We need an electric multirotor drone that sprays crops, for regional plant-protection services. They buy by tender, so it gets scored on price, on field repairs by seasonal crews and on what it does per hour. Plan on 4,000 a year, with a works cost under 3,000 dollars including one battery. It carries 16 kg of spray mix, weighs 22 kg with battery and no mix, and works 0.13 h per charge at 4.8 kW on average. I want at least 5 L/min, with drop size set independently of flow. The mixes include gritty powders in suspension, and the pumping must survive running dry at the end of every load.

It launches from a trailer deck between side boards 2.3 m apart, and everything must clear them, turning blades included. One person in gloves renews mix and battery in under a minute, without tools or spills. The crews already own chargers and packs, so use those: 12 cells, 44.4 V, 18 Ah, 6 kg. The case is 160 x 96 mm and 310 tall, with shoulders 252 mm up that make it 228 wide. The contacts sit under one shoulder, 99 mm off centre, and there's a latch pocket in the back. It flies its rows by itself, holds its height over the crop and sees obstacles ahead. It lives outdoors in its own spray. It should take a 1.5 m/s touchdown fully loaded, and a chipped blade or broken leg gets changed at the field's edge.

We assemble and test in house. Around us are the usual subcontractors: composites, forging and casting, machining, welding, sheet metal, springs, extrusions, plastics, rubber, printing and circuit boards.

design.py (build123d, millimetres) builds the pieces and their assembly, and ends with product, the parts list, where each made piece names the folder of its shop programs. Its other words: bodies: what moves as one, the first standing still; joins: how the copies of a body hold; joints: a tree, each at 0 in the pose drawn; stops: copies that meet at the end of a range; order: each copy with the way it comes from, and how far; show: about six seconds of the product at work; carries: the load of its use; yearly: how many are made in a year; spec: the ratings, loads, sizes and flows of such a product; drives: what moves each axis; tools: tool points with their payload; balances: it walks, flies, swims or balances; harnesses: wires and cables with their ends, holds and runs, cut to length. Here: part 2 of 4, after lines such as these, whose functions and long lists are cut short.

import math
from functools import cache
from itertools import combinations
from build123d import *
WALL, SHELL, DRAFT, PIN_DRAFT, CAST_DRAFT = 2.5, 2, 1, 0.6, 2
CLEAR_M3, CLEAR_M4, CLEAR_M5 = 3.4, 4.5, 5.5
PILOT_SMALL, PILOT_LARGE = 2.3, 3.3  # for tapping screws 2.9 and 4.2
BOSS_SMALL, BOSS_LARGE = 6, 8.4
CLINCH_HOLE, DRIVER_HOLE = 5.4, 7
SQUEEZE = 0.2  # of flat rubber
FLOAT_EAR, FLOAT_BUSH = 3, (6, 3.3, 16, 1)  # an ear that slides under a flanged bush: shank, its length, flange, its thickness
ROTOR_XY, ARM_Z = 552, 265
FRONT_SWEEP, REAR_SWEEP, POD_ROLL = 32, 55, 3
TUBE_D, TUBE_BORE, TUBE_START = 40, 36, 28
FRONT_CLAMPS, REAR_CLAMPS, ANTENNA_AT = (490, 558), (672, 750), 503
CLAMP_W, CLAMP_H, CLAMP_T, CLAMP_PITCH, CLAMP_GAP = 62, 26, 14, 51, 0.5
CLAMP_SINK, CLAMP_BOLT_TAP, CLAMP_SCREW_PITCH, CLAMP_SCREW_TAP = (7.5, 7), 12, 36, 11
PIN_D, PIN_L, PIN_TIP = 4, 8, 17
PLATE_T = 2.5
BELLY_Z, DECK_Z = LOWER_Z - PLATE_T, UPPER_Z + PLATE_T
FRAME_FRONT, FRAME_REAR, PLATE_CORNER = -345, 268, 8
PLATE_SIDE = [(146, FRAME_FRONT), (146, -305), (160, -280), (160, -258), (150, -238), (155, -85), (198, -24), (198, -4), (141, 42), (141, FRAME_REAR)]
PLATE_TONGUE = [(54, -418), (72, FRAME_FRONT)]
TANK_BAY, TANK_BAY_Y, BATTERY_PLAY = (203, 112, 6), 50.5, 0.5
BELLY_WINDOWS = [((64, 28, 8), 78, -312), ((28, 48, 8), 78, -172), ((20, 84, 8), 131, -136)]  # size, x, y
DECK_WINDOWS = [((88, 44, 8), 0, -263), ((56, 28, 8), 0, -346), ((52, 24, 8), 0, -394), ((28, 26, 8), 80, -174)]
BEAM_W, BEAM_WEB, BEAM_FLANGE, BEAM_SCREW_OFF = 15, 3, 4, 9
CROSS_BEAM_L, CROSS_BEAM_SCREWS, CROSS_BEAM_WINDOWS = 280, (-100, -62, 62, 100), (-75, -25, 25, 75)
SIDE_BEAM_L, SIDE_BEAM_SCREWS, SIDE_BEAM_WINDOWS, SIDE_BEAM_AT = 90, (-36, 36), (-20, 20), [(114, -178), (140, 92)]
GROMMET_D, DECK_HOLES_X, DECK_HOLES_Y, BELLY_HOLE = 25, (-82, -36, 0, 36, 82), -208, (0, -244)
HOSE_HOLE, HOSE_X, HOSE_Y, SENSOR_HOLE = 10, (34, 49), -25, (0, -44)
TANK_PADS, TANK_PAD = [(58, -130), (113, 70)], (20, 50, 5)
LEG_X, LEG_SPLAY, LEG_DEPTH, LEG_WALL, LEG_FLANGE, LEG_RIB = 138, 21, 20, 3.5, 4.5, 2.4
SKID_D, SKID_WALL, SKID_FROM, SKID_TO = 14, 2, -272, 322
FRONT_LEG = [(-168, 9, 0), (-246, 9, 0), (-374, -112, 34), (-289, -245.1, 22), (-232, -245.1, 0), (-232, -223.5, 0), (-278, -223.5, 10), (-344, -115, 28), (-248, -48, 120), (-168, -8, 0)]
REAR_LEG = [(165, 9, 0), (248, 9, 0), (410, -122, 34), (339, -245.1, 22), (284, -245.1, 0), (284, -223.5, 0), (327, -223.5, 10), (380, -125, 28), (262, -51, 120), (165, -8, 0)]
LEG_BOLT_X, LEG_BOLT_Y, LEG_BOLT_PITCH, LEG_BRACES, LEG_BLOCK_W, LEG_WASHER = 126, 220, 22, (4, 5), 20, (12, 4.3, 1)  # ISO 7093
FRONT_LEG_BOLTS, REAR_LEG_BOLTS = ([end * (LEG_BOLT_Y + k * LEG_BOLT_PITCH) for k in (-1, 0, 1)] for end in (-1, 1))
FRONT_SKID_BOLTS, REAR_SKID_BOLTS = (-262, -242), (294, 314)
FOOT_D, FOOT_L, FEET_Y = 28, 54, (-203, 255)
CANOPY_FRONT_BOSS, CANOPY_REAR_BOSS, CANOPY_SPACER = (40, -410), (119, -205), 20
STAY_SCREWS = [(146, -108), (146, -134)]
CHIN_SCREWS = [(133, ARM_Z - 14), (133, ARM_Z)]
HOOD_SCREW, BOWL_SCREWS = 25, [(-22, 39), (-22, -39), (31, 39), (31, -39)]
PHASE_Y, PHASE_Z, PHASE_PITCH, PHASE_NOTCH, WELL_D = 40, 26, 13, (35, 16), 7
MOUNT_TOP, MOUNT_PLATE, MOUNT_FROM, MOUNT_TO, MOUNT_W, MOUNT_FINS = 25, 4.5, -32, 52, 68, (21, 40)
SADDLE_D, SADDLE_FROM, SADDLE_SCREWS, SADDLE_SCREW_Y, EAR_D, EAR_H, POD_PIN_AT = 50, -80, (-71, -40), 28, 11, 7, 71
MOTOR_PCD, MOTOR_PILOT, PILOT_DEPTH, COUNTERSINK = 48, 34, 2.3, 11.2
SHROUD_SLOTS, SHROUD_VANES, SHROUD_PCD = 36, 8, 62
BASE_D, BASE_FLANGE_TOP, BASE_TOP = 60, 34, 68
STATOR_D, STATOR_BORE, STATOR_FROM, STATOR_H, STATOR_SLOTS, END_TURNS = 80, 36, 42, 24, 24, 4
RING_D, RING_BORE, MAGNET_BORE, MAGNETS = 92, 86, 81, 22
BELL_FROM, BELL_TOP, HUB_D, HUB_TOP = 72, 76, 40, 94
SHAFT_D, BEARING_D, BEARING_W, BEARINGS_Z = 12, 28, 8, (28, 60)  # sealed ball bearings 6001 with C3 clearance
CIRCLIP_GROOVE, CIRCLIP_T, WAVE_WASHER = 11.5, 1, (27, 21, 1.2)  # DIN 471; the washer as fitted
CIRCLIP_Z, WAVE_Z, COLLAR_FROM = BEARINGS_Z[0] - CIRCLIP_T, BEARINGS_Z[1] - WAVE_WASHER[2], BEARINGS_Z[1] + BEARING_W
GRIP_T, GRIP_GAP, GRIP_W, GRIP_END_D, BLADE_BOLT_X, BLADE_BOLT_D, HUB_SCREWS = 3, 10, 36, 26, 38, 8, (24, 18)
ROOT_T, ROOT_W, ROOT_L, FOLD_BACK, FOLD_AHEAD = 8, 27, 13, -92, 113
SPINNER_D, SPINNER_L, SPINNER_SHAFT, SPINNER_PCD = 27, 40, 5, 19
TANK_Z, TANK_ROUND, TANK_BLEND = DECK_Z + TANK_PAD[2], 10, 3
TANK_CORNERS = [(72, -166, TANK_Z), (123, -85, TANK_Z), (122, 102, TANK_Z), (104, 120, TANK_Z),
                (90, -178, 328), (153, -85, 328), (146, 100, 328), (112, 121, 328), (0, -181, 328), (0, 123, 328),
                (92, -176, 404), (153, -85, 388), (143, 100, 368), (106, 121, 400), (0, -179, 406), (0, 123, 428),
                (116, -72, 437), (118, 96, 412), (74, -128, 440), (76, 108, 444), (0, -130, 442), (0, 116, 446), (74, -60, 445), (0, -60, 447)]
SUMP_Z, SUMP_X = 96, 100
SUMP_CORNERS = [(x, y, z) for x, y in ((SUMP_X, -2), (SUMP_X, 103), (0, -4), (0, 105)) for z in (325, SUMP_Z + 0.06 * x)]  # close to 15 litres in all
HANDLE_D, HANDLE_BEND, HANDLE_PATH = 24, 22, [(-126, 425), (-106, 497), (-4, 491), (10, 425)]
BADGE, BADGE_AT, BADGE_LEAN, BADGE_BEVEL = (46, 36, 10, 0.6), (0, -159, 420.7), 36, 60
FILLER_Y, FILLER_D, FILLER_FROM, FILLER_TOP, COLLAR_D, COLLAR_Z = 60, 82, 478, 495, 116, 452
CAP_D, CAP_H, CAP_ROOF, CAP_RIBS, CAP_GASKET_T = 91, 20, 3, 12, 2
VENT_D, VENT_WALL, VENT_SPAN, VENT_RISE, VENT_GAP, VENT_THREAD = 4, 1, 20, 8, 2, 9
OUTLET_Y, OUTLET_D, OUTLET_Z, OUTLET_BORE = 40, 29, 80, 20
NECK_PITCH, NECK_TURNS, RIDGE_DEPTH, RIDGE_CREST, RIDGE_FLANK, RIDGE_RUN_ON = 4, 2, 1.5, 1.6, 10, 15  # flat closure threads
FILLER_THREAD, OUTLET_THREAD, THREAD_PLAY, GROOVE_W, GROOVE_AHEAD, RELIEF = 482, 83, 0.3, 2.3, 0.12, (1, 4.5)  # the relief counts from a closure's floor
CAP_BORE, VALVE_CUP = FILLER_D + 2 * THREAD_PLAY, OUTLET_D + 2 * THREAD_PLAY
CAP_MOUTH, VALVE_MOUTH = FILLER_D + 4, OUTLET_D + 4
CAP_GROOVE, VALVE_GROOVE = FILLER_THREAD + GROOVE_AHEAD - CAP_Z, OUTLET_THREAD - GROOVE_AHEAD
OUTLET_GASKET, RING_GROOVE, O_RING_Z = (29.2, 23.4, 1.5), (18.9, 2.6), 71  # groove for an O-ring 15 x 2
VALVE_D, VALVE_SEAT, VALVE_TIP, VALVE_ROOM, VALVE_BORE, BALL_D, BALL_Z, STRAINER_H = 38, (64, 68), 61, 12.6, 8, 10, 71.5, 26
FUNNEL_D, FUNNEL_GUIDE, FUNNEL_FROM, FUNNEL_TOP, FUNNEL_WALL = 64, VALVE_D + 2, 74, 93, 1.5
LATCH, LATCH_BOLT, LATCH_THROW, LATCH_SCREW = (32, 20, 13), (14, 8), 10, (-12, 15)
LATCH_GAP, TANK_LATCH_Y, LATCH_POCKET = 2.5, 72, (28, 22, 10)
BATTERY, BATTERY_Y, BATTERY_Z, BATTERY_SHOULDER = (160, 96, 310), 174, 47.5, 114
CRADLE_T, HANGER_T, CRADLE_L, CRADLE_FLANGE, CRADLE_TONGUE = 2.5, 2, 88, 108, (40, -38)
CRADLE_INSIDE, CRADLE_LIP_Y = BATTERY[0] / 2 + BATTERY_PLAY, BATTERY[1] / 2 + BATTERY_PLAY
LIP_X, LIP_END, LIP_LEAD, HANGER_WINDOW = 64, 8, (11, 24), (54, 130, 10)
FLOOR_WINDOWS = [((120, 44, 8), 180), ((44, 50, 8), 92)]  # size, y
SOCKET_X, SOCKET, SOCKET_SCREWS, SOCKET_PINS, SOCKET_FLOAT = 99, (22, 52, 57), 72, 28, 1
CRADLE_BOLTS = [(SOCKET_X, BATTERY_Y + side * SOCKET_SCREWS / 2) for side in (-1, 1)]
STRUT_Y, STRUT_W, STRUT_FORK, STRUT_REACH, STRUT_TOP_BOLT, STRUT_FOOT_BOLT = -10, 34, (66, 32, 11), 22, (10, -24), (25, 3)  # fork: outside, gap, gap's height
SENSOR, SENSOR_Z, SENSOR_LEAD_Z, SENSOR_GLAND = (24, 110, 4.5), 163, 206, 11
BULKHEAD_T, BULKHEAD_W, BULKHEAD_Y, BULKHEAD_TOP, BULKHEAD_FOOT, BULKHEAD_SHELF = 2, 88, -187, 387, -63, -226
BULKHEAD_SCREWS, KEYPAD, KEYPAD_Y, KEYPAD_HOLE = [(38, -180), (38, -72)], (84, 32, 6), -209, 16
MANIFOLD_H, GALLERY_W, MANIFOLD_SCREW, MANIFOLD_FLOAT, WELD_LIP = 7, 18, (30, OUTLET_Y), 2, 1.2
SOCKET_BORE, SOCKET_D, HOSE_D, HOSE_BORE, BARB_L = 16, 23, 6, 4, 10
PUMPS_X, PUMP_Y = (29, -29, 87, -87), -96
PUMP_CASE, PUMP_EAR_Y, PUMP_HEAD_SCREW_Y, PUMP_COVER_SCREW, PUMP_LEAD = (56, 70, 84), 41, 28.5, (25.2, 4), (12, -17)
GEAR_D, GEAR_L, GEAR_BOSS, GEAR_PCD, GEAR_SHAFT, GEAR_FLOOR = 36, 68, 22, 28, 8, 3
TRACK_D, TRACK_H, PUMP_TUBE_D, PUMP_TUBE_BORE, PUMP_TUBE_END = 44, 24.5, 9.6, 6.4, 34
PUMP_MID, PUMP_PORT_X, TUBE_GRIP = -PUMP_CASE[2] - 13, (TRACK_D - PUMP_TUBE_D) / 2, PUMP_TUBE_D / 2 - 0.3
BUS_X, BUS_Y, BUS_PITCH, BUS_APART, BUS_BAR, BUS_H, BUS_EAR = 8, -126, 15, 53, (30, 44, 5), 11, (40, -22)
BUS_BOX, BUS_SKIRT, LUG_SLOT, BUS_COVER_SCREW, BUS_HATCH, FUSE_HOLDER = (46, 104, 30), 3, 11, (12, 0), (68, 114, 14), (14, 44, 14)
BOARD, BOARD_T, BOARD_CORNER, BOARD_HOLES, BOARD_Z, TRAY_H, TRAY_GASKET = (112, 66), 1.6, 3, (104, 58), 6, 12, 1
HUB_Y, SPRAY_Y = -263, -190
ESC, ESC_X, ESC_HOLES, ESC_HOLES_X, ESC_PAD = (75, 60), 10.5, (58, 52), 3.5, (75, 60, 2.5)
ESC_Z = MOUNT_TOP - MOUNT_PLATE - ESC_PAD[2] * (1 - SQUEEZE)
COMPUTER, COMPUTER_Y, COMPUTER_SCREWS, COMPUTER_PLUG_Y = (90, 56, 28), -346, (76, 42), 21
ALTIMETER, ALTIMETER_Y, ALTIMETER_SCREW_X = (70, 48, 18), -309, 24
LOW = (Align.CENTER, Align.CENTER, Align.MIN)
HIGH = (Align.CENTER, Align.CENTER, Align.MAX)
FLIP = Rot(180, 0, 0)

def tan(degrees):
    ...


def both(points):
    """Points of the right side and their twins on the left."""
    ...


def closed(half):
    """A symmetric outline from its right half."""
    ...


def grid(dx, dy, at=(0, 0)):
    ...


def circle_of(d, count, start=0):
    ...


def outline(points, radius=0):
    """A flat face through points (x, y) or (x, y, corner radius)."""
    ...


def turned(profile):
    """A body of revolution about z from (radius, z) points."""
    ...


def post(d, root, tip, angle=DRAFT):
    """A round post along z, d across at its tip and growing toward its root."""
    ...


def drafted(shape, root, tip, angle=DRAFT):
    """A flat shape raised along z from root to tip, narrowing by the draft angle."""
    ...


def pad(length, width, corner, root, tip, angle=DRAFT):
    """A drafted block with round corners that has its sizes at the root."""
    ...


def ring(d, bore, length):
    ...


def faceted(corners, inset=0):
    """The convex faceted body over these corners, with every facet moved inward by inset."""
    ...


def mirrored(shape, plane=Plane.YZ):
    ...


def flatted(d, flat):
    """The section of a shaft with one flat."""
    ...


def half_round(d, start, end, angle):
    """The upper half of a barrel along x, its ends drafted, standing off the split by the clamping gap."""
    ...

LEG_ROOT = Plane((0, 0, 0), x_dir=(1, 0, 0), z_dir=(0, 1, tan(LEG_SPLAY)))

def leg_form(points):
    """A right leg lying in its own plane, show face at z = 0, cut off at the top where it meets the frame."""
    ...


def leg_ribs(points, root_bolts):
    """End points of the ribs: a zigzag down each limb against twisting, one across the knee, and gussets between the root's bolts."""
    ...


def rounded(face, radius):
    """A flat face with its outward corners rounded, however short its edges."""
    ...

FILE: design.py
def leg_moulding(points, root_bolts, skid_bolts):
    """Hollowed and ribbed from behind; its foot is a trough for the skid."""
    toe, skid = points[4][0], (points[4][1] + points[5][1]) / 2
    with BuildSketch() as pockets:
        offset(outline(points), -LEG_WALL, kind=Kind.INTERSECTION)
        with Locations((toe, skid)):
            Rectangle(20, points[5][1] - points[4][1] - 2 * LEG_WALL)
        for a, b in leg_ribs(points, root_bolts):
            with Locations((a + b) / 2):
                Rectangle((b - a).length + LEG_RIB, LEG_RIB, rotation=math.degrees(math.atan2((b - a).Y, (b - a).X)), mode=Mode.SUBTRACT)
    with BuildPart() as body:
        add(leg_form(points))
        with BuildPart(mode=Mode.SUBTRACT):
            for pocket in pockets.faces():
                add(drafted(rounded(pocket, 0.6), -LEG_DEPTH, -LEG_WALL))
            split(bisect_by=LEG_ROOT.offset(-LEG_FLANGE), keep=Keep.BOTTOM)
        with Locations(*((y, skid) for y in skid_bolts)):
            Cylinder(CLEAR_M4 / 2, LEG_WALL, align=HIGH, mode=Mode.SUBTRACT)
    return body.part


def leg(points, root_bolts, skid_bolts):
    with BuildPart() as body:
        add(leg_moulding(points, root_bolts, skid_bolts))
        with Locations(*(LEG_ROOT.location * Pos(y, LEG_X - LEG_BOLT_X) for y in root_bolts)):
            Cylinder(CLEAR_M4 / 2, 2 * LEG_FLANGE + 1, mode=Mode.SUBTRACT)
    return body.part


@cache
def make_front_right_leg():
    return leg(FRONT_LEG, FRONT_LEG_BOLTS, FRONT_SKID_BOLTS)


def make_front_left_leg():
    return mirrored(make_front_right_leg())


@cache
def make_rear_right_leg():
    return leg(REAR_LEG, REAR_LEG_BOLTS, REAR_SKID_BOLTS)


def make_rear_left_leg():
    return mirrored(make_rear_right_leg())


def leg_block_section():
    """Three bolt ports on a web, each with a fin to either side."""
    port = [(1, -4), (2.5, -3.3), (4, -1), (LEG_BLOCK_W / 2, -1), (LEG_BLOCK_W / 2, 1), (4, 1), (2.5, 3.3), (1, 4)]
    return closed([(x, y + k * LEG_BOLT_PITCH) for k in (-1, 0, 1) for x, y in port])


def leg_block_ports():
    return [[(x, y + k * LEG_BOLT_PITCH) for x, y in circle_of(CLEAR_M4 + 0.3, 8, 22.5)] for k in (-1, 0, 1)]


def make_leg_block():
    """Stands between the plates over a leg, so that the leg's moment goes into both of them."""
    with BuildPart() as block:
        with BuildSketch():
            add(outline(leg_block_section()))
            add([outline(port) for port in leg_block_ports()], mode=Mode.SUBTRACT)
        extrude(amount=CLAMP_H, both=True)
    return block.part


def make_skid():
    with BuildPart() as skid:
        with Locations(Plane.YZ.offset(SKID_FROM)):
            add(ring(SKID_D, SKID_D - 2 * SKID_WALL, SKID_TO - SKID_FROM))
        with Locations(*((y, 0) for y in FRONT_SKID_BOLTS + REAR_SKID_BOLTS)):
            Cylinder(CLEAR_M4 / 2, 2 * SKID_D, mode=Mode.SUBTRACT)
    return skid.part


def make_skid_foot():
    bore, end = SKID_D / 2 - 0.2, FOOT_L / 2
    with BuildPart() as foot:
        add(turned([(bore, -end), (bore + 3, -end), (FOOT_D / 2 - 0.4, 10 - end), (FOOT_D / 2, 0), (FOOT_D / 2 - 0.4, end - 10), (bore + 3, end), (bore, end)]))
    return foot.part


# ---- Tank


def helical(d, start, turns, depth, tip, flank=0):
    """A helix that stands on a neck of diameter d."""
    r, sunk = d / 2, 0.4
    foot = tip / 2 + (depth + sunk) * tan(flank)
    with BuildPart() as thread:
        with BuildLine() as path:
            Helix(NECK_PITCH, turns * NECK_PITCH, r, center=(0, 0, start))
        section = [(r - sunk, start - foot), (r + depth, start - tip / 2), (r + depth, start + tip / 2), (r - sunk, start + foot)]
        sweep(Plane.XZ * outline(section), path.line, is_frenet=True)
    return Rot(0, 0, 90) * thread.part


def ridge(d, start):
    """A neck's thread; both ends run on some degrees past the mould's seam."""
    more = RIDGE_RUN_ON / 360
    return Rot(0, 0, -RIDGE_RUN_ON) * helical(d, start - more * NECK_PITCH, NECK_TURNS + 2 * more, RIDGE_DEPTH, RIDGE_CREST, RIDGE_FLANK)


def relief_d(neck):
    return neck + 2 * (RIDGE_DEPTH + THREAD_PLAY) + 0.2


def threaded(closure, neck, start, floor):  # chased, as the moulds have no unscrewing core
    """A closure with the relief and the groove for a neck's ridge."""
    near, far = (floor + math.copysign(step, start - floor) for step in RELIEF)
    with BuildPart() as body:
        add(closure)
        with Locations((0, 0, min(near, far))):
            add(ring(relief_d(neck), neck - 1, abs(far - near)), mode=Mode.SUBTRACT)
        for turn in range(-1, NECK_TURNS + 1):
            with BuildPart(mode=Mode.SUBTRACT):
                add(helical(neck, start + turn * NECK_PITCH, 1, RIDGE_DEPTH + THREAD_PLAY, GROOVE_W))
                split(bisect_by=Plane.XY.offset((near + far) / 2), keep=Keep.TOP if floor < start else Keep.BOTTOM)
    return body.part


TANK_LATCH = Pos(-SUMP_X - LATCH_GAP, TANK_LATCH_Y, BELLY_Z - LATCH[2])
BATTERY_LATCH = Pos(0, BATTERY_Y + BATTERY[1] / 2 + LATCH_GAP, DECK_Z) * Rot(0, 0, -90)


def latch_pocket(grow=0):
    """In the latch's frame; its ledge lies 1 under the bolt's tip."""
    wide, high, deep = LATCH_POCKET
    with BuildPart() as pocket:
        add(pad(wide + 2 * grow, high + 2 * grow, 4 + grow, 0, LATCH_GAP + deep + grow, 3 * DRAFT))
        fillet(pocket.edges().group_by(Axis.Z)[-1], 1 + grow)
    return Plane.YZ * Pos(0, high / 2 + 1) * pocket.part


@cache
def tank_body(inset=0):
    """The blown form: body, sump, hollow handle, filler neck, outlet neck, badge and the latch's pocket."""
    belly, sump = (offset(faceted(both(corners), TANK_ROUND), TANK_ROUND - inset, mode=Mode.PRIVATE) for corners in (TANK_CORNERS, SUMP_CORNERS))
    neck, collar = FILLER_D / 2 - inset, COLLAR_D / 2 - inset
    filler = turned([(0, COLLAR_Z - 30), (collar, COLLAR_Z - 30), (collar, COLLAR_Z - inset / 3), (neck, FILLER_FROM - inset / 3), (neck, FILLER_TOP + inset), (0, FILLER_TOP + inset)])
    outlet = turned([(0, OUTLET_Z + inset), (OUTLET_D / 2 - inset, OUTLET_Z + inset, inset / 2), (OUTLET_D / 2 - inset, OUTLET_Z + 30), (0, OUTLET_Z + 30)])
    with BuildPart() as handle:
        with BuildLine(Plane.YZ) as path:
            FilletPolyline(*HANDLE_PATH, radius=HANDLE_BEND)
        with BuildSketch(Plane(path.line @ 0, x_dir=(1, 0, 0), z_dir=path.line % 0)):
            Circle(HANDLE_D / 2 - inset)
        sweep(path=path.line)
    with BuildPart() as body:
        add(belly)
        for limb in (sump, Pos(0, FILLER_Y) * filler, handle.part, Pos(0, OUTLET_Y) * outlet):
            skins = body.part.shell(), limb.shell()
            add(limb)
            fillet([edge for edge in body.edges() if all(skin.distance_to(edge @ 0.5) < 0.002 for skin in skins[::-1])], TANK_BLEND + inset)
        add(Pos(BADGE_AT) * Rot(BADGE_LEAN, 0, 0) * pad(BADGE[0] - inset / 2, BADGE[1] - inset / 2, BADGE[2], -WALL - inset, BADGE[3] - inset, BADGE_BEVEL))
        add(TANK_LATCH * latch_pocket(inset), mode=Mode.SUBTRACT)
    return body.part


@cache
def tank_form():
    with BuildPart() as form:
        add(tank_body())
        add([Pos(0, FILLER_Y) * ridge(FILLER_D, FILLER_THREAD), Pos(0, OUTLET_Y) * ridge(OUTLET_D, OUTLET_THREAD)])
    return form.part


def make_tank():
    with BuildPart() as tank:
        add(tank_form())
        add(tank_body(WALL), mode=Mode.SUBTRACT)
        with Locations((0, OUTLET_Y, OUTLET_Z)):
            Cylinder(OUTLET_BORE / 2, 4 * WALL, mode=Mode.SUBTRACT)
    return tank.part


def cap_moulding():
    with BuildPart() as cap:
        add(turned([(CAP_BORE / 2 + 0.15, RIDGE_DEPTH), (CAP_MOUTH / 2, 0), (CAP_D / 2, 0), (CAP_D / 2 - CAP_H * tan(DRAFT), CAP_H, 2), (0, CAP_H), (0, CAP_H - CAP_ROOF), (CAP_BORE / 2 - 0.17, CAP_H - CAP_ROOF)]))
        with PolarLocations(CAP_D / 2 - 0.5, CAP_RIBS):
            add(post(3.5, 0, CAP_H - CAP_ROOF))
        with Locations((-VENT_SPAN / 2, 0)):
            add(post(2 * VENT_D, CAP_H - CAP_ROOF, CAP_H - VENT_THREAD))
            Cylinder(VENT_D / 2 - 0.5, CAP_H, align=LOW, mode=Mode.SUBTRACT)
    return cap.part


def make_tank_cap():
    with BuildPart() as cap:
        add(threaded(cap_moulding(), FILLER_D, CAP_GROOVE, CAP_H - CAP_ROOF))
        with Locations((-VENT_SPAN / 2, 0)):
            Cylinder(VENT_D / 2, CAP_H, align=LOW, mode=Mode.SUBTRACT)  # M4
    return cap.part


def make_vent_tube():
    """A gooseneck breather: air gets in, rain and splashes don't pass."""
    r = VENT_SPAN / 2
    with BuildPart() as vent:
        with BuildLine(Plane.XZ) as path:
            Line((-r, -VENT_THREAD), (-r, VENT_RISE))
            ThreePointArc((-r, VENT_RISE), (0, VENT_RISE + r), (r, VENT_RISE))
            Line((r, VENT_RISE), (r, VENT_GAP))
        with BuildSketch(Plane.XY.offset(-VENT_THREAD)):
            with Locations((-r, 0)):
                Circle(VENT_D / 2)
                Circle(VENT_D / 2 - VENT_WALL, mode=Mode.SUBTRACT)
        sweep(path=path.line)
    return vent.part


def make_cap_gasket():
    return ring(CAP_BORE - 0.6, FILLER_D - 8, CAP_GASKET_T)


def make_outlet_gasket():
    return ring(*OUTLET_GASKET)


STRAINER_FLANGE = OUTLET_GASKET[2] * (1 - SQUEEZE)  # sets the gasket's squeeze
VALVE_FLOOR, VALVE_RIM, SKIRT_Z = OUTLET_Z - STRAINER_FLANGE, OUTLET_Z + 12, VALVE_TIP - 1
VALVE_OUTSIDE = [(SOCKET_BORE / 2 - 1.2, VALVE_TIP), (SOCKET_BORE / 2 - 0.27, VALVE_TIP + 2), (SOCKET_BORE / 2 - 0.15, VALVE_FLOOR - WALL),
                 (VALVE_D / 2 - WALL - 0.3, VALVE_FLOOR - WALL), (VALVE_D / 2 - WALL, SKIRT_Z), (VALVE_D / 2 - 1.2, SKIRT_Z), (VALVE_D / 2 - 0.3, SKIRT_Z + 1.5), (VALVE_D / 2, VALVE_RIM)]


def valve_moulding():
    """Screws onto the outlet neck; its skirt guards the spigot, and the ball shuts the cone in its bore when the tank is lifted."""
    return turned([(VALVE_BORE / 2, VALVE_TIP), *VALVE_OUTSIDE, (VALVE_MOUTH / 2, VALVE_RIM), (VALVE_CUP / 2 + 0.1, VALVE_RIM - RIDGE_DEPTH), (VALVE_CUP / 2 - 0.1, VALVE_FLOOR),
                   (VALVE_ROOM / 2 + 0.1, VALVE_FLOOR), (VALVE_ROOM / 2, VALVE_SEAT[1]), (VALVE_BORE / 2, VALVE_SEAT[0])])


def make_valve_body():
    return threaded(valve_moulding(), OUTLET_D, VALVE_GROOVE, VALVE_FLOOR)


def make_valve_ball():
    with BuildPart() as ball:
        Sphere(BALL_D / 2)
    return ball.part


SPRING_D, SPRING_WIRE, SPRING_FREE = 9, 0.7, 41
SPRING_Z = BALL_Z + math.sqrt((BALL_D / 2) ** 2 - (SPRING_D / 2 - SPRING_WIRE) ** 2)
SPRING_L = VALVE_FLOOR + STRAINER_H - 1 - SPRING_Z


def make_valve_spring():  # the room that its coils take
    return ring(SPRING_D, SPRING_D - 2 * SPRING_WIRE, SPRING_L)


def make_strainer():
    """Pushed into the outlet; the valve body clamps its flange against the neck."""
    rim, pilot = OUTLET_GASKET[1] / 2 - 0.4, OUTLET_BORE / 2 + 0.04
    with BuildPart() as strainer:
        add(turned([(6.5, 0), (rim, 0), (rim, STRAINER_FLANGE), (pilot, STRAINER_FLANGE), (pilot, 3), (7.5, 3.5), (7.5, STRAINER_H),
                    (0, STRAINER_H), (0, STRAINER_H - 4), (3.7, STRAINER_H - 4), (3.7, STRAINER_H - 1), (6.5, STRAINER_H - 1)]))
        with Locations((0, 0, STRAINER_H / 2)), PolarLocations(7, 12):  # the mesh
            Box(3, 1.2, STRAINER_H - 8, mode=Mode.SUBTRACT)
    return strainer.part


def make_valve_o_ring():
    with BuildPart() as seal:
        Torus(8.5, 1)
    return seal.part


def make_tank_pad():
    with BuildPart() as cushion:
        with BuildSketch():
            RectangleRounded(*TANK_PAD[:2], 5)
        extrude(amount=TANK_PAD[2])
    return cushion.part


INLETS_X = [x - math.copysign(PUMP_PORT_X, x) for x in PUMPS_X]
OUTLETS_X = [x + math.copysign(PUMP_PORT_X, x) for x in PUMPS_X]


def manifold_plan(inset=0):
    gallery, stem, reach = GALLERY_W / 2 - inset, 13 - inset, max(INLETS_X) + GALLERY_W / 2 - inset
    return outline(closed([(reach, HOSE_Y - gallery, 6 - inset), (reach, HOSE_Y + gallery, 6 - inset), (stem, HOSE_Y + gallery, 4 + inset), (stem, OUTLET_Y + stem, 10 - inset)]))


def make_manifold():
    """Its ears float under their bushes, so that the socket follows the tank's spigot and puts no side load on it."""
    with BuildPart() as tub:
        with BuildSketch():
            with Locations((0, MANIFOLD_SCREW[1])):
                SlotCenterToCenter(2 * MANIFOLD_SCREW[0], 20)
            with Locations(*both([MANIFOLD_SCREW])):
                Circle(FLOAT_BUSH[0] / 2 + MANIFOLD_FLOAT, mode=Mode.SUBTRACT)
        extrude(amount=FLOAT_EAR)
        add(drafted(manifold_plan(), 0, MANIFOLD_H))
        add(drafted(manifold_plan(SHELL), MANIFOLD_H, SHELL), mode=Mode.SUBTRACT)
        with Locations((0, OUTLET_Y)):  # lifts the valve's ball
            add(post(3, SHELL, BALL_Z - BALL_D / 2 - BATTERY_Z))
    return tub.part


MANIFOLD_TOP, SOCKET_TOP = BATTERY_Z + MANIFOLD_H, O_RING_Z + RING_GROOVE[1] / 2


def make_manifold_lid():
    top, (gland, deep) = SOCKET_TOP - MANIFOLD_TOP, RING_GROOVE
    with BuildPart() as lid:
        extrude(manifold_plan(), SHELL)
        add(drafted(manifold_plan(SHELL), 0, -WELD_LIP))  # locates the lid and is the weld's shear joint; drawn as welded
        add(drafted(manifold_plan(SHELL + WELD_LIP), -WELD_LIP, 0), mode=Mode.SUBTRACT)
        with Locations(*((x, HOSE_Y) for x in INLETS_X)):
            add(post(HOSE_BORE + 1.2, SHELL, SHELL + BARB_L))
            add(post(HOSE_BORE - 0.8, 0, SHELL + BARB_L), mode=Mode.SUBTRACT)
        with Locations((0, OUTLET_Y)):
            add(post(SOCKET_D, SHELL, top))
            add(turned([(0, 0), (SOCKET_BORE / 2 - 0.1, 0), (SOCKET_BORE / 2 + 0.05, top - deep), (gland / 2, top - deep), (gland / 2, top), (0, top)]), mode=Mode.SUBTRACT)
    return lid.part


def make_tank_funnel():
    """Leads the valve's skirt over the socket, and shuts the O-ring's groove."""
    t, foot, boss, guide, mouth = FUNNEL_WALL, MANIFOLD_TOP + SHELL, SOCKET_D / 2, FUNNEL_GUIDE / 2, SOCKET_BORE / 2 + 0.1
    lean = (SOCKET_TOP - foot) * tan(DRAFT)
    with BuildPart() as funnel:
        add(turned([(mouth, SOCKET_TOP), (boss, SOCKET_TOP), (boss + lean, foot), (guide + t - lean, foot), (guide + t, FUNNEL_FROM - 0.5), (FUNNEL_D / 2 + 1.8, FUNNEL_TOP),
                    (FUNNEL_D / 2, FUNNEL_TOP), (guide, FUNNEL_FROM), (guide - lean, foot + t), (boss + t + lean, foot + t), (boss + t, SOCKET_TOP + SHELL),
                    (mouth + 1.2, SOCKET_TOP + SHELL), (mouth, SOCKET_TOP + 0.8)]))
        with Locations(*both([((boss + t + guide) / 2, 0, foot)])):  # drains
            Cylinder(2, t, align=LOW, mode=Mode.SUBTRACT)
    return funnel.part


def make_float_bush():
    shank, long, flange, thick = FLOAT_BUSH
    return turned([(2.1, 0), (shank / 2, 0), (shank / 2, long), (flange / 2, long), (flange / 2, long + thick), (2.1, long + thick)])


LATCH_HOLES = [(LATCH_SCREW[0], side * LATCH_SCREW[1]) for side in (1, -1)]


def make_latch_case():
    length, wide, high = LATCH
    with BuildPart() as case:
        with Locations((LATCH_SCREW[0], 0)):
            add(slab(14, 2 * wide, WALL, 4, [(0, y) for _, y in LATCH_HOLES], CLEAR_M4))
        with BuildSketch(Plane.YZ):
            with Locations((0, high / 2)):
                RectangleRounded(wide, high, 1.5)
        extrude(amount=-length)
        with Locations(Plane.YZ.location * Pos(0, high / 2)):
            Box(LATCH_BOLT[0] + 0.2, LATCH_BOLT[1] + 0.2, length - 4, align=HIGH, mode=Mode.SUBTRACT)
            Cylinder(2.6, length, align=HIGH, mode=Mode.SUBTRACT)
    return case.part


def make_latch_bolt():
    """What is lowered onto its bevel pushes it back; its flat underside then holds that down."""
    (length, _, high), (wide, thick) = LATCH, LATCH_BOLT
    heel, under, over = LATCH_THROW + 4 - length, (high - thick) / 2, (high + thick) / 2
    with BuildPart() as bolt:
        extrude(Plane.XZ * outline([(heel, under), (LATCH_THROW, under), (LATCH_THROW, under + 1), (LATCH_THROW + 1 - thick, over), (heel, over)]), wide / 2, both=True)
        with Locations(Plane.YZ.location * Pos(0, high / 2, -length)):
            Cylinder(2.5, length + heel, align=LOW)
            add(slab(2 * wide, thick, 5, 3), rotation=(180, 0, 0))  # grip
    return bolt.part


# ---- Rotor motor and its mount


def saddle():
    """One half of the clamp on the arm's tip, with its four ears."""
    with BuildPart() as half:
        add(half_round(SADDLE_D, SADDLE_FROM, -TUBE_START, CAST_DRAFT))
        with Locations(*((x, 0) for x in SADDLE_SCREWS)):
            add(pad(EAR_D, 2 * SADDLE_SCREW_Y + EAR_D + 2, 5, CLAMP_GAP, CLAMP_GAP + EAR_H, CAST_DRAFT))
    return half.part


SADDLE_HOLES = [(x, side * SADDLE_SCREW_Y) for x in SADDLE_SCREWS for side in (1, -1)]
ESC_SCREWS = grid(*ESC_HOLES, (ESC_X + ESC_HOLES_X, 0))
MOTOR_SCREWS = circle_of(MOTOR_PCD, 4, 45)
HOOD_SCREWS = grid(2 * HOOD_SCREW, 2 * HOOD_SCREW)


@cache
def mount_form(stock=0):
    """The saddle and a finned tray: the motor stands on it and the controller lies inside."""
    with BuildPart() as form:
        add(saddle())
        with Locations(((MOUNT_FROM + MOUNT_TO) / 2, 0)):
            add(pad(MOUNT_TO - MOUNT_FROM, MOUNT_W, 5, CLAMP_GAP, MOUNT_TOP + stock, CAST_DRAFT))
        with Locations(*((x, 0) for x, _ in BOWL_SCREWS[::2])):
            add(pad(9, 2 * BOWL_SCREWS[0][1] + 9, 4, CLAMP_GAP, CLAMP_GAP + EAR_H, CAST_DRAFT))
        with Locations(*((x, 0) for x in MOUNT_FINS)):
            add(pad(3, MOUNT_W + 14, 1.2, CLAMP_GAP, MOUNT_TOP - MOUNT_PLATE, CAST_DRAFT))
    return form.part

def mount_casting(stock=0):
    ceiling = MOUNT_TOP - MOUNT_PLATE
    with BuildPart() as mount:
        add(mount_form(stock))
        with Locations(((MOUNT_FROM + MOUNT_TO) / 2, 0)):
            add(pad(MOUNT_TO - MOUNT_FROM - 2 * WALL, MOUNT_W - 2 * WALL, 2.5, CLAMP_GAP, ceiling, CAST_DRAFT + 0.5), mode=Mode.SUBTRACT)
        with Locations(Plane.YZ.offset(SADDLE_FROM)):
            Cylinder(TUBE_D / 2, -SADDLE_FROM - TUBE_START, align=LOW, mode=Mode.SUBTRACT)
        with Locations((0, MOUNT_W / 2)):  # way for the phase leads
            add(pad(PHASE_NOTCH[0], 14, 1, CLAMP_GAP, PHASE_NOTCH[1], CAST_DRAFT), mode=Mode.SUBTRACT)
        with Locations(*ESC_SCREWS):
            add(post(5.4, ceiling, ESC_Z, CAST_DRAFT))
    return mount.part


def make_motor_mount():
    with BuildPart() as mount:
        add(mount_casting())
        with BuildSketch():
            for d, places in ((CLEAR_M5, MOTOR_SCREWS), (4, SADDLE_HOLES), (3, ESC_SCREWS + BOWL_SCREWS + HOOD_SCREWS)):
                with Locations(*places):
                    Circle(d / 2)
        extrude(amount=MOUNT_TOP, mode=Mode.SUBTRACT)
        with Locations((0, 0, MOUNT_TOP)):  # blind: its floor covers the bearing and takes the controller's heat
            Cylinder(MOTOR_PILOT / 2, PILOT_DEPTH, align=HIGH, mode=Mode.SUBTRACT)
        with Locations(*((x, y, MOUNT_TOP - MOUNT_PLATE) for x, y in MOTOR_SCREWS)):
            Cone(COUNTERSINK / 2, CLEAR_M5 / 2, (COUNTERSINK - CLEAR_M5) / 2, align=LOW, mode=Mode.SUBTRACT)  # for ISO 10642 M5
    return mount.part


@cache
def cap_casting():
    with BuildPart() as cap:
        add(saddle())
        Cylinder(TUBE_D / 2, -3 * SADDLE_FROM, rotation=(0, 90, 0), mode=Mode.SUBTRACT)
    return cap.part


def make_mount_cap():
    with BuildPart() as cap:
        add(cap_casting())
        with BuildSketch():
            with Locations(*SADDLE_HOLES):
                Circle(CLEAR_M4 / 2)
            with Locations((-POD_PIN_AT, 0)):
                Circle(PIN_D / 2)
        extrude(amount=SADDLE_D, mode=Mode.SUBTRACT)
    return cap.part


BASE_FROM = MOUNT_TOP - 2
BASE_OUTSIDE = [(MOTOR_PILOT / 2 - 0.53, BASE_FROM), (MOTOR_PILOT / 2 - 0.03, BASE_FROM + 0.5), (MOTOR_PILOT / 2 - 0.03, MOUNT_TOP), (BASE_D / 2, MOUNT_TOP), (BASE_D / 2, BASE_FLANGE_TOP),
                (STATOR_BORE / 2 + 2, BASE_FLANGE_TOP), (STATOR_BORE / 2 + 2, STATOR_FROM), (STATOR_BORE / 2 - 0.02, STATOR_FROM), (STATOR_BORE / 2 - 0.02, BASE_TOP - 0.5), (STATOR_BORE / 2 - 0.52, BASE_TOP)]
SEAT_R, SLIDING_R = BEARING_D / 2 - 0.008, BEARING_D / 2 + 0.005  # below 28 N7, with retaining compound against the seat's growth when hot; above 28 H7
BASE_INSIDE = [(SLIDING_R + 0.5, BASE_TOP), (SLIDING_R, BASE_TOP - 0.5), (SLIDING_R, WAVE_Z), (SEAT_R - 2, WAVE_Z),
               (SEAT_R - 2, BEARINGS_Z[0] + BEARING_W), (SEAT_R, BEARINGS_Z[0] + BEARING_W), (SEAT_R, BASE_FROM + 0.5), (SEAT_R + 0.5, BASE_FROM)]


def make_stator_base():
    with BuildPart() as base:
        add(turned(BASE_OUTSIDE + BASE_INSIDE))
        with Locations(*MOTOR_SCREWS):
            Cylinder(2.5, BASE_FLANGE_TOP, align=LOW, mode=Mode.SUBTRACT)
    return base.part


def make_motor_stator():
    with BuildPart() as stator:
        with BuildSketch():
            Circle(STATOR_D / 2)
            Circle(STATOR_BORE / 2, mode=Mode.SUBTRACT)
            with PolarLocations(STATOR_D / 2 - 5, STATOR_SLOTS, 180 / STATOR_SLOTS):
                Rectangle(12, 1.2, mode=Mode.SUBTRACT)
            with PolarLocations(23.5, 6):
                Circle(2.5, mode=Mode.SUBTRACT)
        extrude(amount=STATOR_H)
        chamfer([e for e in stator.edges().filter_by(GeomType.CIRCLE) if abs(e.radius - STATOR_BORE / 2) < 0.01], 0.6)
        with BuildSketch(Plane.XY.offset(-END_TURNS)):  # coils
            with PolarLocations(STATOR_D / 2 - 6, STATOR_SLOTS):
                Rectangle(9, 6)
        extrude(amount=STATOR_H + 2 * END_TURNS)
        with BuildSketch(Plane.XY.offset(-END_TURNS)):  # the potted lead-out keeps the wires clear of the shroud
            with Locations((0, PHASE_Y)):
                SlotCenterToCenter(2 * PHASE_PITCH, 7)
        extrude(amount=PHASE_Z + END_TURNS - STATOR_FROM)
    return stator.part


def make_magnet_ring():
    with BuildPart() as rotor:
        add(ring(RING_D, RING_BORE, BELL_FROM - STATOR_FROM))
        chamfer(rotor.edges().group_by(Axis.Z)[-1], 0.5)
        with BuildSketch():
            Circle(RING_BORE / 2)
            Circle(MAGNET_BORE / 2, mode=Mode.SUBTRACT)
            with PolarLocations(RING_BORE / 2, MAGNETS):
                Rectangle(8, 2, mode=Mode.SUBTRACT)
        extrude(amount=STATOR_H)
    return rotor.part


BELL_SPIGOT, BELL_VENT_D, CLIP_WELL_D, CLIP_WELL_Z = BELL_FROM - 5.5, 17, 21, HUB_TOP - 1.5
BELL_OUTSIDE = [(RING_BORE / 2 - 0.33, BELL_SPIGOT), (RING_BORE / 2 - 0.03, BELL_SPIGOT + 0.3), (RING_BORE / 2 - 0.03, BELL_FROM), (RING_D / 2, BELL_FROM), (RING_D / 2, BELL_TOP - 0.5),
                (RING_D / 2 - 0.5, BELL_TOP), (HUB_D / 2, BELL_TOP), (HUB_D / 2, HUB_TOP - 0.5), (HUB_D / 2 - 0.5, HUB_TOP)]
BELL_INSIDE = [(CLIP_WELL_D / 2, HUB_TOP), (CLIP_WELL_D / 2, CLIP_WELL_Z), (SHAFT_D / 2, CLIP_WELL_Z), (SHAFT_D / 2, BELL_FROM + 0.6), (SHAFT_D / 2 + 0.6, BELL_FROM),
               (MAGNET_BORE / 2, BELL_FROM), (MAGNET_BORE / 2, BELL_SPIGOT)]
SHROUD_SCREWS, BELL_VENTS = circle_of(SHROUD_PCD, 4, 45), circle_of(SHROUD_PCD, 4)


def make_motor_bell():
    with BuildPart() as bell:
        add(turned(BELL_OUTSIDE + BELL_INSIDE))
        with BuildSketch():
            for d, places in ((4, grid(*HUB_SCREWS)), (3, SHROUD_SCREWS), (BELL_VENT_D, BELL_VENTS)):
                with Locations(*places):
                    Circle(d / 2)
        extrude(amount=HUB_TOP, mode=Mode.SUBTRACT)
    return bell.part


# The upper bearing is pressed on its seat, 12 k5, and the wave washer pushes its sliding outer ring. The journal, 12 g6, slips through the lower bearing,
# which takes the lift straight from the circlip
SHAFT_FROM, SHAFT_TOP, JOURNAL, SHAFT_SEAT, SHAFT_PRESS, SHAFT_COLLAR = 24, HUB_TOP + GRIP_T, 11.99, 12.005, 12.04, 16
SHAFT_OUTSIDE = [(JOURNAL / 2 - 0.5, SHAFT_FROM), (JOURNAL / 2, SHAFT_FROM + 0.5), (JOURNAL / 2, WAVE_Z), (SHAFT_SEAT / 2, WAVE_Z), (SHAFT_SEAT / 2, COLLAR_FROM), (SHAFT_COLLAR / 2, COLLAR_FROM),
                 (SHAFT_COLLAR / 2, BELL_FROM), (SHAFT_PRESS / 2, BELL_FROM), (SHAFT_PRESS / 2, SHAFT_TOP - 1), (SHAFT_PRESS / 2 - 0.5, SHAFT_TOP)]


def make_motor_shaft():
    with BuildPart() as shaft:
        add(turned([(0, SHAFT_FROM), *SHAFT_OUTSIDE, (0, SHAFT_TOP)]))
        with Locations((0, 0, CIRCLIP_Z), (0, 0, CLIP_WELL_Z)):
            add(ring(SHAFT_COLLAR, CIRCLIP_GROOVE, CIRCLIP_T + 0.1), mode=Mode.SUBTRACT)
    return shaft.part


def bearing_ring(d, bore):
    with BuildPart() as race:
        add(ring(d, bore, BEARING_W))
        chamfer(race.edges().filter_by(GeomType.CIRCLE), 0.3)
    return race.part


def make_bearing_outer_ring():
    return bearing_ring(BEARING_D, 17.6)


def make_bearing_inner_ring():
    return bearing_ring(17.1, SHAFT_D)


def make_wave_washer():  # the room that its waves take
    return ring(*WAVE_WASHER)


def make_circlip():
    with BuildPart() as clip:
        with BuildSketch():
            with Locations((0, 0.4)):
                Circle(7.2)
            with Locations(*both([(3.3, -6.4)])):
                Circle(1.9)
                Circle(0.85, mode=Mode.SUBTRACT)
            Circle(CIRCLIP_GROOVE / 2, mode=Mode.SUBTRACT)
            Rectangle(3.3, 12, align=(Align.CENTER, Align.MAX), mode=Mode.SUBTRACT)
        extrude(amount=CIRCLIP_T)
    return clip.part


def make_hub_spacer():
    return ring(8, 4.2, GRIP_GAP)


def make_blade_washer():
    return ring(24, BLADE_BOLT_D + 0.4, (GRIP_GAP - ROOT_T) / 2)


def make_atomizer_motor():
    with BuildPart() as motor:
        Cylinder(SPINNER_D / 2, SPINNER_L, align=LOW)
        chamfer(motor.edges().filter_by(GeomType.CIRCLE), 0.8)
        Cylinder(SPINNER_SHAFT / 2 + 0.05, SPINNER_L - 5, align=LOW, mode=Mode.SUBTRACT)
        with Locations(*circle_of(SPINNER_PCD, 2, 90)):
            Cylinder(1.5, 6, align=LOW, mode=Mode.SUBTRACT)
    return motor.part


def make_atomizer_shaft():
    with BuildPart() as shaft:
        extrude(flatted(SPINNER_SHAFT, 0.5), 8.5)
        with Locations((0, 0, 8.5)):
            Cylinder(SPINNER_SHAFT / 2, SPINNER_L - 4, align=LOW)
        Cylinder(1.5, 8, align=LOW, mode=Mode.SUBTRACT)
    return shaft.part


# ---- Centre frame

ARMS = [(1, -1), (-1, -1), (1, 1), (-1, 1)]
ARM_NAMES = ["front right", "front left", "rear right", "rear left"]
SPINS = [sx * sy for sx, sy in ARMS]  # 1 is anticlockwise from above
ARM_FRAMES = [Pos(sx * ROTOR_XY, sy * ROTOR_XY, ARM_Z) * Rot(0, 0, sy * (90 - sx * (90 - (FRONT_SWEEP if sy < 0 else REAR_SWEEP)))) for sx, sy in ARMS]
PODS = [frame * Rot(spin * POD_ROLL, 0, 0) for frame, spin in zip(ARM_FRAMES, SPINS)]
CLAMPS = [frame * Pos(-s, 0) for frame, (_, sy) in zip(ARM_FRAMES, ARMS) for s in (FRONT_CLAMPS if sy < 0 else REAR_CLAMPS)]


def point(place, x=0, y=0, z=0):
    return [round(v, 3) for v in (place * Pos(x, y, z)).position]


def way(place, x=0, y=0, z=0):
    return [round(v, 6) for v in (place * Pos(x, y, z)).position - place.position]


CLAMP_BOLTS, CLAMP_SCREWS = ([tuple(point(clamp, 0, side * pitch / 2)[:2]) for clamp in CLAMPS for side in (1, -1)] for pitch in (CLAMP_PITCH, CLAMP_SCREW_PITCH))
CROSS_BEAMS = [Pos(0, FRAME_FRONT, ARM_Z), Pos(0, FRAME_REAR, ARM_Z) * Rot(0, 0, 180)]
SIDE_BEAMS = [Pos(x, y, ARM_Z) * Rot(0, 0, math.copysign(90, x)) for x, y in both(SIDE_BEAM_AT)]
BEAM_SCREWS = [tuple(point(beam, x, BEAM_SCREW_OFF)[:2]) for beams, screws in ((CROSS_BEAMS, CROSS_BEAM_SCREWS), (SIDE_BEAMS, SIDE_BEAM_SCREWS)) for beam in beams for x in screws]
LEG_BOLTS = both([(LEG_BOLT_X, y) for y in FRONT_LEG_BOLTS + REAR_LEG_BOLTS])
PUMP_SCREWS = [(x, PUMP_Y + side * PUMP_EAR_Y) for x in PUMPS_X for side in (1, -1)]
BUS_SCREWS = both([(BUS_EAR[0], BUS_Y + BUS_EAR[1])])
TANK_LATCH_BOLTS, BATTERY_LATCH_BOLTS = ([tuple(point(latch, *at)[:2]) for at in LATCH_HOLES] for latch in (TANK_LATCH, BATTERY_LATCH))
HOSE_HOLES = [*both([(x, HOSE_Y) for x in HOSE_X]), SENSOR_HOLE]
ALTIMETER_SCREWS = both([(ALTIMETER_SCREW_X, ALTIMETER_Y)])
# These have their heads between the plates; a driver reaches each through a hole in the other plate
BELLY_SCREWS = PUMP_SCREWS + ALTIMETER_SCREWS + grid(*BOARD_HOLES, (0, SPRAY_Y))
DECK_SCREWS = grid(*BOARD_HOLES, (0, HUB_Y)) + grid(*COMPUTER_SCREWS, (0, COMPUTER_Y))


def frame_plate(side, holes, windows):
    bays = [(TANK_BAY, [(0, TANK_BAY_Y)]), ((2 * CRADLE_INSIDE, 2 * CRADLE_LIP_Y, 4), [(0, BATTERY_Y)])]
    with BuildPart() as plate:
        with BuildSketch():
            add(outline(closed(side), PLATE_CORNER))
            for d, places in holes:
                with Locations(*places):
                    Circle(d / 2, mode=Mode.SUBTRACT)
            for size, places in bays + windows:
                with Locations(*places):
                    RectangleRounded(*size, mode=Mode.SUBTRACT)
        extrude(amount=PLATE_T)
    return plate.part


def lightening(windows):
    return [(size, both([(x, y)]) if x else [(x, y)]) for size, x, y in windows]


def make_bottom_plate():
    holes = [(CLEAR_M4, CLAMP_SCREWS + CLAMP_BOLTS[1::2] + BEAM_SCREWS + LEG_BOLTS + TANK_LATCH_BOLTS + both([*CRADLE_BOLTS, STRUT_TOP_BOLT])),
             (GROMMET_D, [BELLY_HOLE]), (HOSE_HOLE, HOSE_HOLES), (CLEAR_M3, BELLY_SCREWS + BUS_SCREWS), (DRIVER_HOLE, [(x, y) for x, y in DECK_SCREWS if y > FRAME_FRONT])]
    return frame_plate(PLATE_SIDE, holes, lightening(BELLY_WINDOWS))


def make_top_plate():
    beside_hatch = [(x, y) for x, y in BELLY_SCREWS if abs(x) > BUS_HATCH[0] / 2 or abs(y - BUS_Y) > BUS_HATCH[1] / 2]
    holes = [(CLEAR_M4, CLAMP_SCREWS + CLAMP_BOLTS[::2] + BEAM_SCREWS + LEG_BOLTS + BATTERY_LATCH_BOLTS + both([CANOPY_FRONT_BOSS])), (CLINCH_HOLE, both(STAY_SCREWS + BULKHEAD_SCREWS)),
             (GROMMET_D, [(x, DECK_HOLES_Y) for x in DECK_HOLES_X]), (CLEAR_M3, DECK_SCREWS), (DRIVER_HOLE, beside_hatch)]
    socket = (SOCKET[0] + 3 * SOCKET_FLOAT, SOCKET[1] + 3 * SOCKET_FLOAT, 4)
    return frame_plate(PLATE_TONGUE + PLATE_SIDE, holes, [(socket, [(SOCKET_X, BATTERY_Y)]), (BUS_HATCH, [(0, BUS_Y)]), *lightening(DECK_WINDOWS)])


BEAM_SECTION = [(0, -CLAMP_H), (BEAM_W, -CLAMP_H), (BEAM_W, BEAM_FLANGE - CLAMP_H), (BEAM_WEB, BEAM_FLANGE - CLAMP_H),
                (BEAM_WEB, CLAMP_H - BEAM_FLANGE), (BEAM_W, CLAMP_H - BEAM_FLANGE), (BEAM_W, CLAMP_H), (0, CLAMP_H)]
BEAM_WINDOW, BEAM_WINDOW_Z = (20, 14, 3.5), (-10, 10)
CHIN_TAPS = both([(x, z - ARM_Z) for x, z in CHIN_SCREWS])


def beam(length, screws, windows, web_taps=()):
    with BuildPart() as channel:
        extrude(Plane.YZ * outline(BEAM_SECTION), length / 2, both=True)
        with Locations(*((x, BEAM_SCREW_OFF) for x in screws)):
            Cylinder(2, 2 * CLAMP_H, mode=Mode.SUBTRACT)
        with BuildSketch(Plane.XZ):
            with Locations(*((x, z) for x in windows for z in BEAM_WINDOW_Z)):
                RectangleRounded(*BEAM_WINDOW)
            for at in web_taps:
                with Locations(at):
                    Circle(1.5)
        extrude(amount=-BEAM_WEB, mode=Mode.SUBTRACT)
    return channel.part


def make_cross_beam():
    return beam(CROSS_BEAM_L, CROSS_BEAM_SCREWS, CROSS_BEAM_WINDOWS, CHIN_TAPS)


def make_side_beam():
    return beam(SIDE_BEAM_L, SIDE_BEAM_SCREWS, SIDE_BEAM_WINDOWS)


@cache
def clamp_casting():
    seat = CLAMP_H - CLAMP_SINK[1]
    with BuildPart() as clamp:
        add(pad(CLAMP_T, CLAMP_W, 3, CLAMP_H, CLAMP_GAP))
        Cylinder(TUBE_D / 2, CLAMP_T, rotation=(0, 90, 0), mode=Mode.SUBTRACT)
        with GridLocations(0, CLAMP_PITCH, 1, 2):
            add(post(CLAMP_SINK[0], CLAMP_H, seat, CAST_DRAFT), mode=Mode.SUBTRACT)
        with Locations((0, CLAMP_PITCH / 2)):
            add(post(CLEAR_M4, seat, CLAMP_GAP), mode=Mode.SUBTRACT)
        with Locations((0, -CLAMP_PITCH / 2)):  # the tapped holes are cored
            add(post(2.5, CLAMP_GAP, CLAMP_BOLT_TAP), mode=Mode.SUBTRACT)
        with GridLocations(0, CLAMP_SCREW_PITCH, 1, 2):
            add(post(2.5, CLAMP_H, CLAMP_H - CLAMP_SCREW_TAP), mode=Mode.SUBTRACT)
        with GridLocations(0, CLAMP_SCREW_PITCH / 2, 1, 2):
            add(pad(6, 8, 1.5, CLAMP_H, CLAMP_H - 3, CAST_DRAFT), mode=Mode.SUBTRACT)
    return clamp.part


def blind_m4(depth):
    """A tapped hole up from z = 0, with its tap drill."""
    return turned([(0, 0), (2, 0), (2, depth), (1.65, depth), (1.65, depth + 1.2), (0, depth + 2.2)])


def make_arm_clamp():
    """Two like halves are bolted round the tube, one bolt from each side; a plate is screwed to the back of each."""
    with BuildPart() as clamp:
        add(clamp_casting())
        Cylinder(PIN_D / 2, CLAMP_H, align=LOW, mode=Mode.SUBTRACT)
        add(Pos(0, -CLAMP_PITCH / 2, CLAMP_GAP) * blind_m4(CLAMP_BOLT_TAP), mode=Mode.SUBTRACT)
        add([Pos(0, side * CLAMP_SCREW_PITCH / 2, CLAMP_H) * FLIP * blind_m4(CLAMP_SCREW_TAP) for side in (1, -1)], mode=Mode.SUBTRACT)
    return clamp.part


def make_battery_hanger():
    """A channel that opens outward, about the middle of the battery's foot; two lips, tapered at the top, guide the pack fore and aft."""
    t, inside, floor, lip = HANGER_T, CRADLE_INSIDE, BATTERY_Z, CRADLE_LIP_Y
    section = [(CRADLE_FLANGE, floor, 0), (inside, floor, 2 * t), (inside, BELLY_Z, 2 * t), (CRADLE_FLANGE, BELLY_Z, 0),
               (CRADLE_FLANGE, BELLY_Z - t, 0), (inside + t, BELLY_Z - t, t), (inside + t, floor + t, t), (CRADLE_FLANGE, floor + t, 0)]
    rear = [(inside + t, lip + t, 2 * t), (LIP_X, lip + t, 0), (LIP_X, lip, 0), (inside, lip, t)]
    top = BELLY_Z - LIP_END
    with BuildPart() as hanger:
        extrude(Plane.XY.offset(floor + LIP_END) * outline([*rear, *((x, -y, r) for x, y, r in reversed(rear))]), top - floor - LIP_END)
        extrude(Plane.XZ * outline([(LIP_X, top - LIP_LEAD[1]), (LIP_X + LIP_LEAD[0], top), (LIP_X, top)]), lip + t, both=True, mode=Mode.SUBTRACT)
        extrude(Plane.XZ * outline(section), CRADLE_L / 2, both=True)
        with BuildSketch(Plane.YZ.offset(inside)):
            with Locations((0, (floor + BELLY_Z) / 2)):
                RectangleRounded(*HANGER_WINDOW)
        extrude(amount=t, mode=Mode.SUBTRACT)
        with Locations(*((x, y - BATTERY_Y) for x, y in CRADLE_BOLTS)):
            Cylinder(CLEAR_M4 / 2, BELLY_Z, align=LOW, mode=Mode.SUBTRACT)
    return hanger.part


def strut_outline(foot, top):
    """The strut's half outline (x, z): a fork over the manifold's stem, tapering to a strip."""
    outside, gap, high = STRUT_FORK
    return [(gap / 2, BATTERY_Z + high), (gap / 2, foot), (outside / 2, foot), (outside / 2, BATTERY_Z + 2 * high), (STRUT_W / 2, BATTERY_Z + 4 * high), (STRUT_W / 2, top)]


def make_manifold_strut():
    """Hangs the tip of the battery floor's tongue from the frame, and carries the level sensor."""
    t, y, floor = HANGER_T, STRUT_Y, BATTERY_Z
    section = [(y - t + STRUT_REACH, floor, 0), (y - t + STRUT_REACH, floor + t, 0), (y, floor + t, t), (y, BELLY_Z, 2 * t),
               (y - STRUT_REACH, BELLY_Z, 0), (y - STRUT_REACH, BELLY_Z - t, 0), (y - t, BELLY_Z - t, t), (y - t, floor, 2 * t)]
    with BuildPart() as strut:
        extrude(Plane.YZ * outline(section), STRUT_FORK[0] / 2, both=True)
        extrude(Plane.XZ * outline(closed(strut_outline(floor, BELLY_Z))), 2 * STRUT_REACH, both=True, mode=Mode.INTERSECT)
        with Locations(*both([STRUT_TOP_BOLT, STRUT_FOOT_BOLT])):
            Cylinder(CLEAR_M4 / 2, BELLY_Z, align=LOW, mode=Mode.SUBTRACT)
        with Locations((0, y, SENSOR_LEAD_Z)):
            Cylinder(SENSOR_GLAND / 2 + 0.5, 4 * t, rotation=(90, 0, 0), mode=Mode.SUBTRACT)
    return strut.part


def make_battery_floor():
    """Carries the battery; its tongue carries the manifold."""
    front, rear = BATTERY_Y - CRADLE_L / 2, BATTERY_Y + CRADLE_L / 2
    with BuildPart() as floor:
        with BuildSketch():
            add(outline(closed([(*CRADLE_TONGUE, 8), (CRADLE_TONGUE[0], front, 8), (CRADLE_FLANGE, front, 3), (CRADLE_FLANGE, rear, 3)])))
            with Locations(*both([MANIFOLD_SCREW, STRUT_FOOT_BOLT, *CRADLE_BOLTS])):
                Circle(CLEAR_M4 / 2, mode=Mode.SUBTRACT)
            for size, y in FLOOR_WINDOWS:
                with Locations((0, y)):
                    RectangleRounded(*size, mode=Mode.SUBTRACT)
        extrude(amount=CRADLE_T)
    return floor.part


def make_bulkhead():
    """Carries the keypad; its foot shuts the hatch over the bus."""
    t, y = BULKHEAD_T, BULKHEAD_Y
    section = [(BULKHEAD_FOOT, DECK_Z, 0), (BULKHEAD_FOOT, DECK_Z + t, 0), (y, DECK_Z + t, t), (y, BULKHEAD_TOP, 2 * t), (BULKHEAD_SHELF, BULKHEAD_TOP, 0),
               (BULKHEAD_SHELF, BULKHEAD_TOP - t, 0), (y - t, BULKHEAD_TOP - t, t), (y - t, DECK_Z, 2 * t)]
    with BuildPart() as bulkhead:
        extrude(Plane.YZ * outline(section), BULKHEAD_W / 2, both=True)
        with BuildSketch():
            with Locations(*both(BULKHEAD_SCREWS)):
                Circle(CLEAR_M4 / 2)
            with Locations((0, KEYPAD_Y)):
                Circle(KEYPAD_HOLE / 2)
        extrude(amount=BULKHEAD_TOP, mode=Mode.SUBTRACT)
    return bulkhead.part


def make_grommet(hole, bore, across, lip):
    r, inner, outer = hole / 2, bore / 2, across / 2
    return turned([(inner, -lip, 0.7), (outer, -lip, 0.7), (outer, 0), (r, 0), (r, PLATE_T), (outer, PLATE_T), (outer, PLATE_T + lip, 0.7), (inner, PLATE_T + lip, 0.7)])


# ---- Pumps

PUMP_HEAD_SCREWS = [(0, PUMP_HEAD_SCREW_Y), (0, -PUMP_HEAD_SCREW_Y)]
GEAR_SCREWS = circle_of(GEAR_PCD, 4, 45)


def pump_case(inset=0):
    return pad(PUMP_CASE[0] - 2 * inset, PUMP_CASE[1] - 2 * inset, 10 - inset, 0, -PUMP_CASE[2] + (GEAR_FLOOR if inset else 0))


def make_pump_housing():
    floor = GEAR_FLOOR - PUMP_CASE[2]
    with BuildPart() as housing:
        add(pump_case())
        add(pad(9, 2 * PUMP_EAR_Y + 9, 4, 0, -GEAR_FLOOR))
        add(pump_case(SHELL), mode=Mode.SUBTRACT)
        with Locations((0, PUMP_EAR_Y), (0, -PUMP_EAR_Y)):
            add(post(BOSS_SMALL, 0, -8))
        with Locations(*PUMP_HEAD_SCREWS):
            add(post(BOSS_SMALL + 1, floor, floor + 5))
        with BuildSketch():
            Circle(GEAR_BOSS / 2 + 0.05)
            with Locations(*GEAR_SCREWS):
                Circle(CLEAR_M3 / 2)
            with Locations(*PUMP_HEAD_SCREWS, (0, PUMP_EAR_Y), (0, -PUMP_EAR_Y)):
                Circle(PILOT_SMALL / 2)
        extrude(amount=-PUMP_CASE[2], mode=Mode.SUBTRACT)
        with Locations((PUMP_LEAD[0], -PUMP_CASE[1] / 2)):
            add(pad(10, 14, 2, 0, PUMP_LEAD[1] - 10, 2 * DRAFT), mode=Mode.SUBTRACT)
    return housing.part


def pump_track(grow=0):
    """The round track and the straight ways of the tube's two legs."""
    r = TRACK_D / 2 + TRACK_H / 2 * tan(DRAFT / 2) + grow
    with BuildSketch() as track:
        Circle(r)
        add(outline(closed([(r, 0, 0), (r, r + 0.5, 1 + grow)])))
    return track.sketch


PUMP_PORTS = both([(PUMP_PORT_X, TRACK_D / 2 + 1.7)])


def make_pump_head():
    """Open below: the tube is laid in its two slots and wound in round the rollers, and the cover goes on."""
    with BuildPart() as head:
        add(pad(PUMP_CASE[0] - 3, PUMP_CASE[1] - 3, 8.5, 0, -WALL))
        add(drafted(pump_track(WALL), 0, -TRACK_H, PIN_DRAFT))
        with Locations(*both([PUMP_COVER_SCREW])):
            add(post(BOSS_SMALL, 0, -TRACK_H, PIN_DRAFT))
            add([post(PILOT_SMALL - 0.1, -TRACK_H, 9 - TRACK_H, PIN_DRAFT), post(PILOT_SMALL, 0, -9, PIN_DRAFT)], mode=Mode.SUBTRACT)
        add(drafted(pump_track(), 0, -TRACK_H, PIN_DRAFT), mode=Mode.SUBTRACT)
        with BuildSketch(Plane.XZ.offset(-TRACK_D / 2 + 2)):
            with Locations(*both([(PUMP_PORT_X, PUMP_MID + PUMP_CASE[2])])):
                Circle(TUBE_GRIP)
                add(outline(closed([(TUBE_GRIP, 0), (TUBE_GRIP + TRACK_H * tan(PIN_DRAFT), -TRACK_H)])))
        extrude(amount=-12, mode=Mode.SUBTRACT)
        with Locations(*PUMP_HEAD_SCREWS):
            Cylinder(CLEAR_M3 / 2, WALL, align=HIGH, mode=Mode.SUBTRACT)
    return head.part


def make_pump_cover():
    """Its two tongues clamp the tube in the head's slots."""
    with BuildPart() as cover:
        with BuildSketch():
            add(pump_track(SHELL + 0.2))
            with Locations(*both([PUMP_COVER_SCREW])):
                Circle(BOSS_SMALL / 2 + 0.3)
                Circle(CLEAR_M3 / 2 - 0.1, mode=Mode.SUBTRACT)
        extrude(amount=-SHELL)
        with Locations(*PUMP_PORTS):
            add(pad(PUMP_TUBE_D - 1, SHELL, 0.5, 0, TRACK_H + PUMP_MID + PUMP_CASE[2] - TUBE_GRIP))
    return cover.part
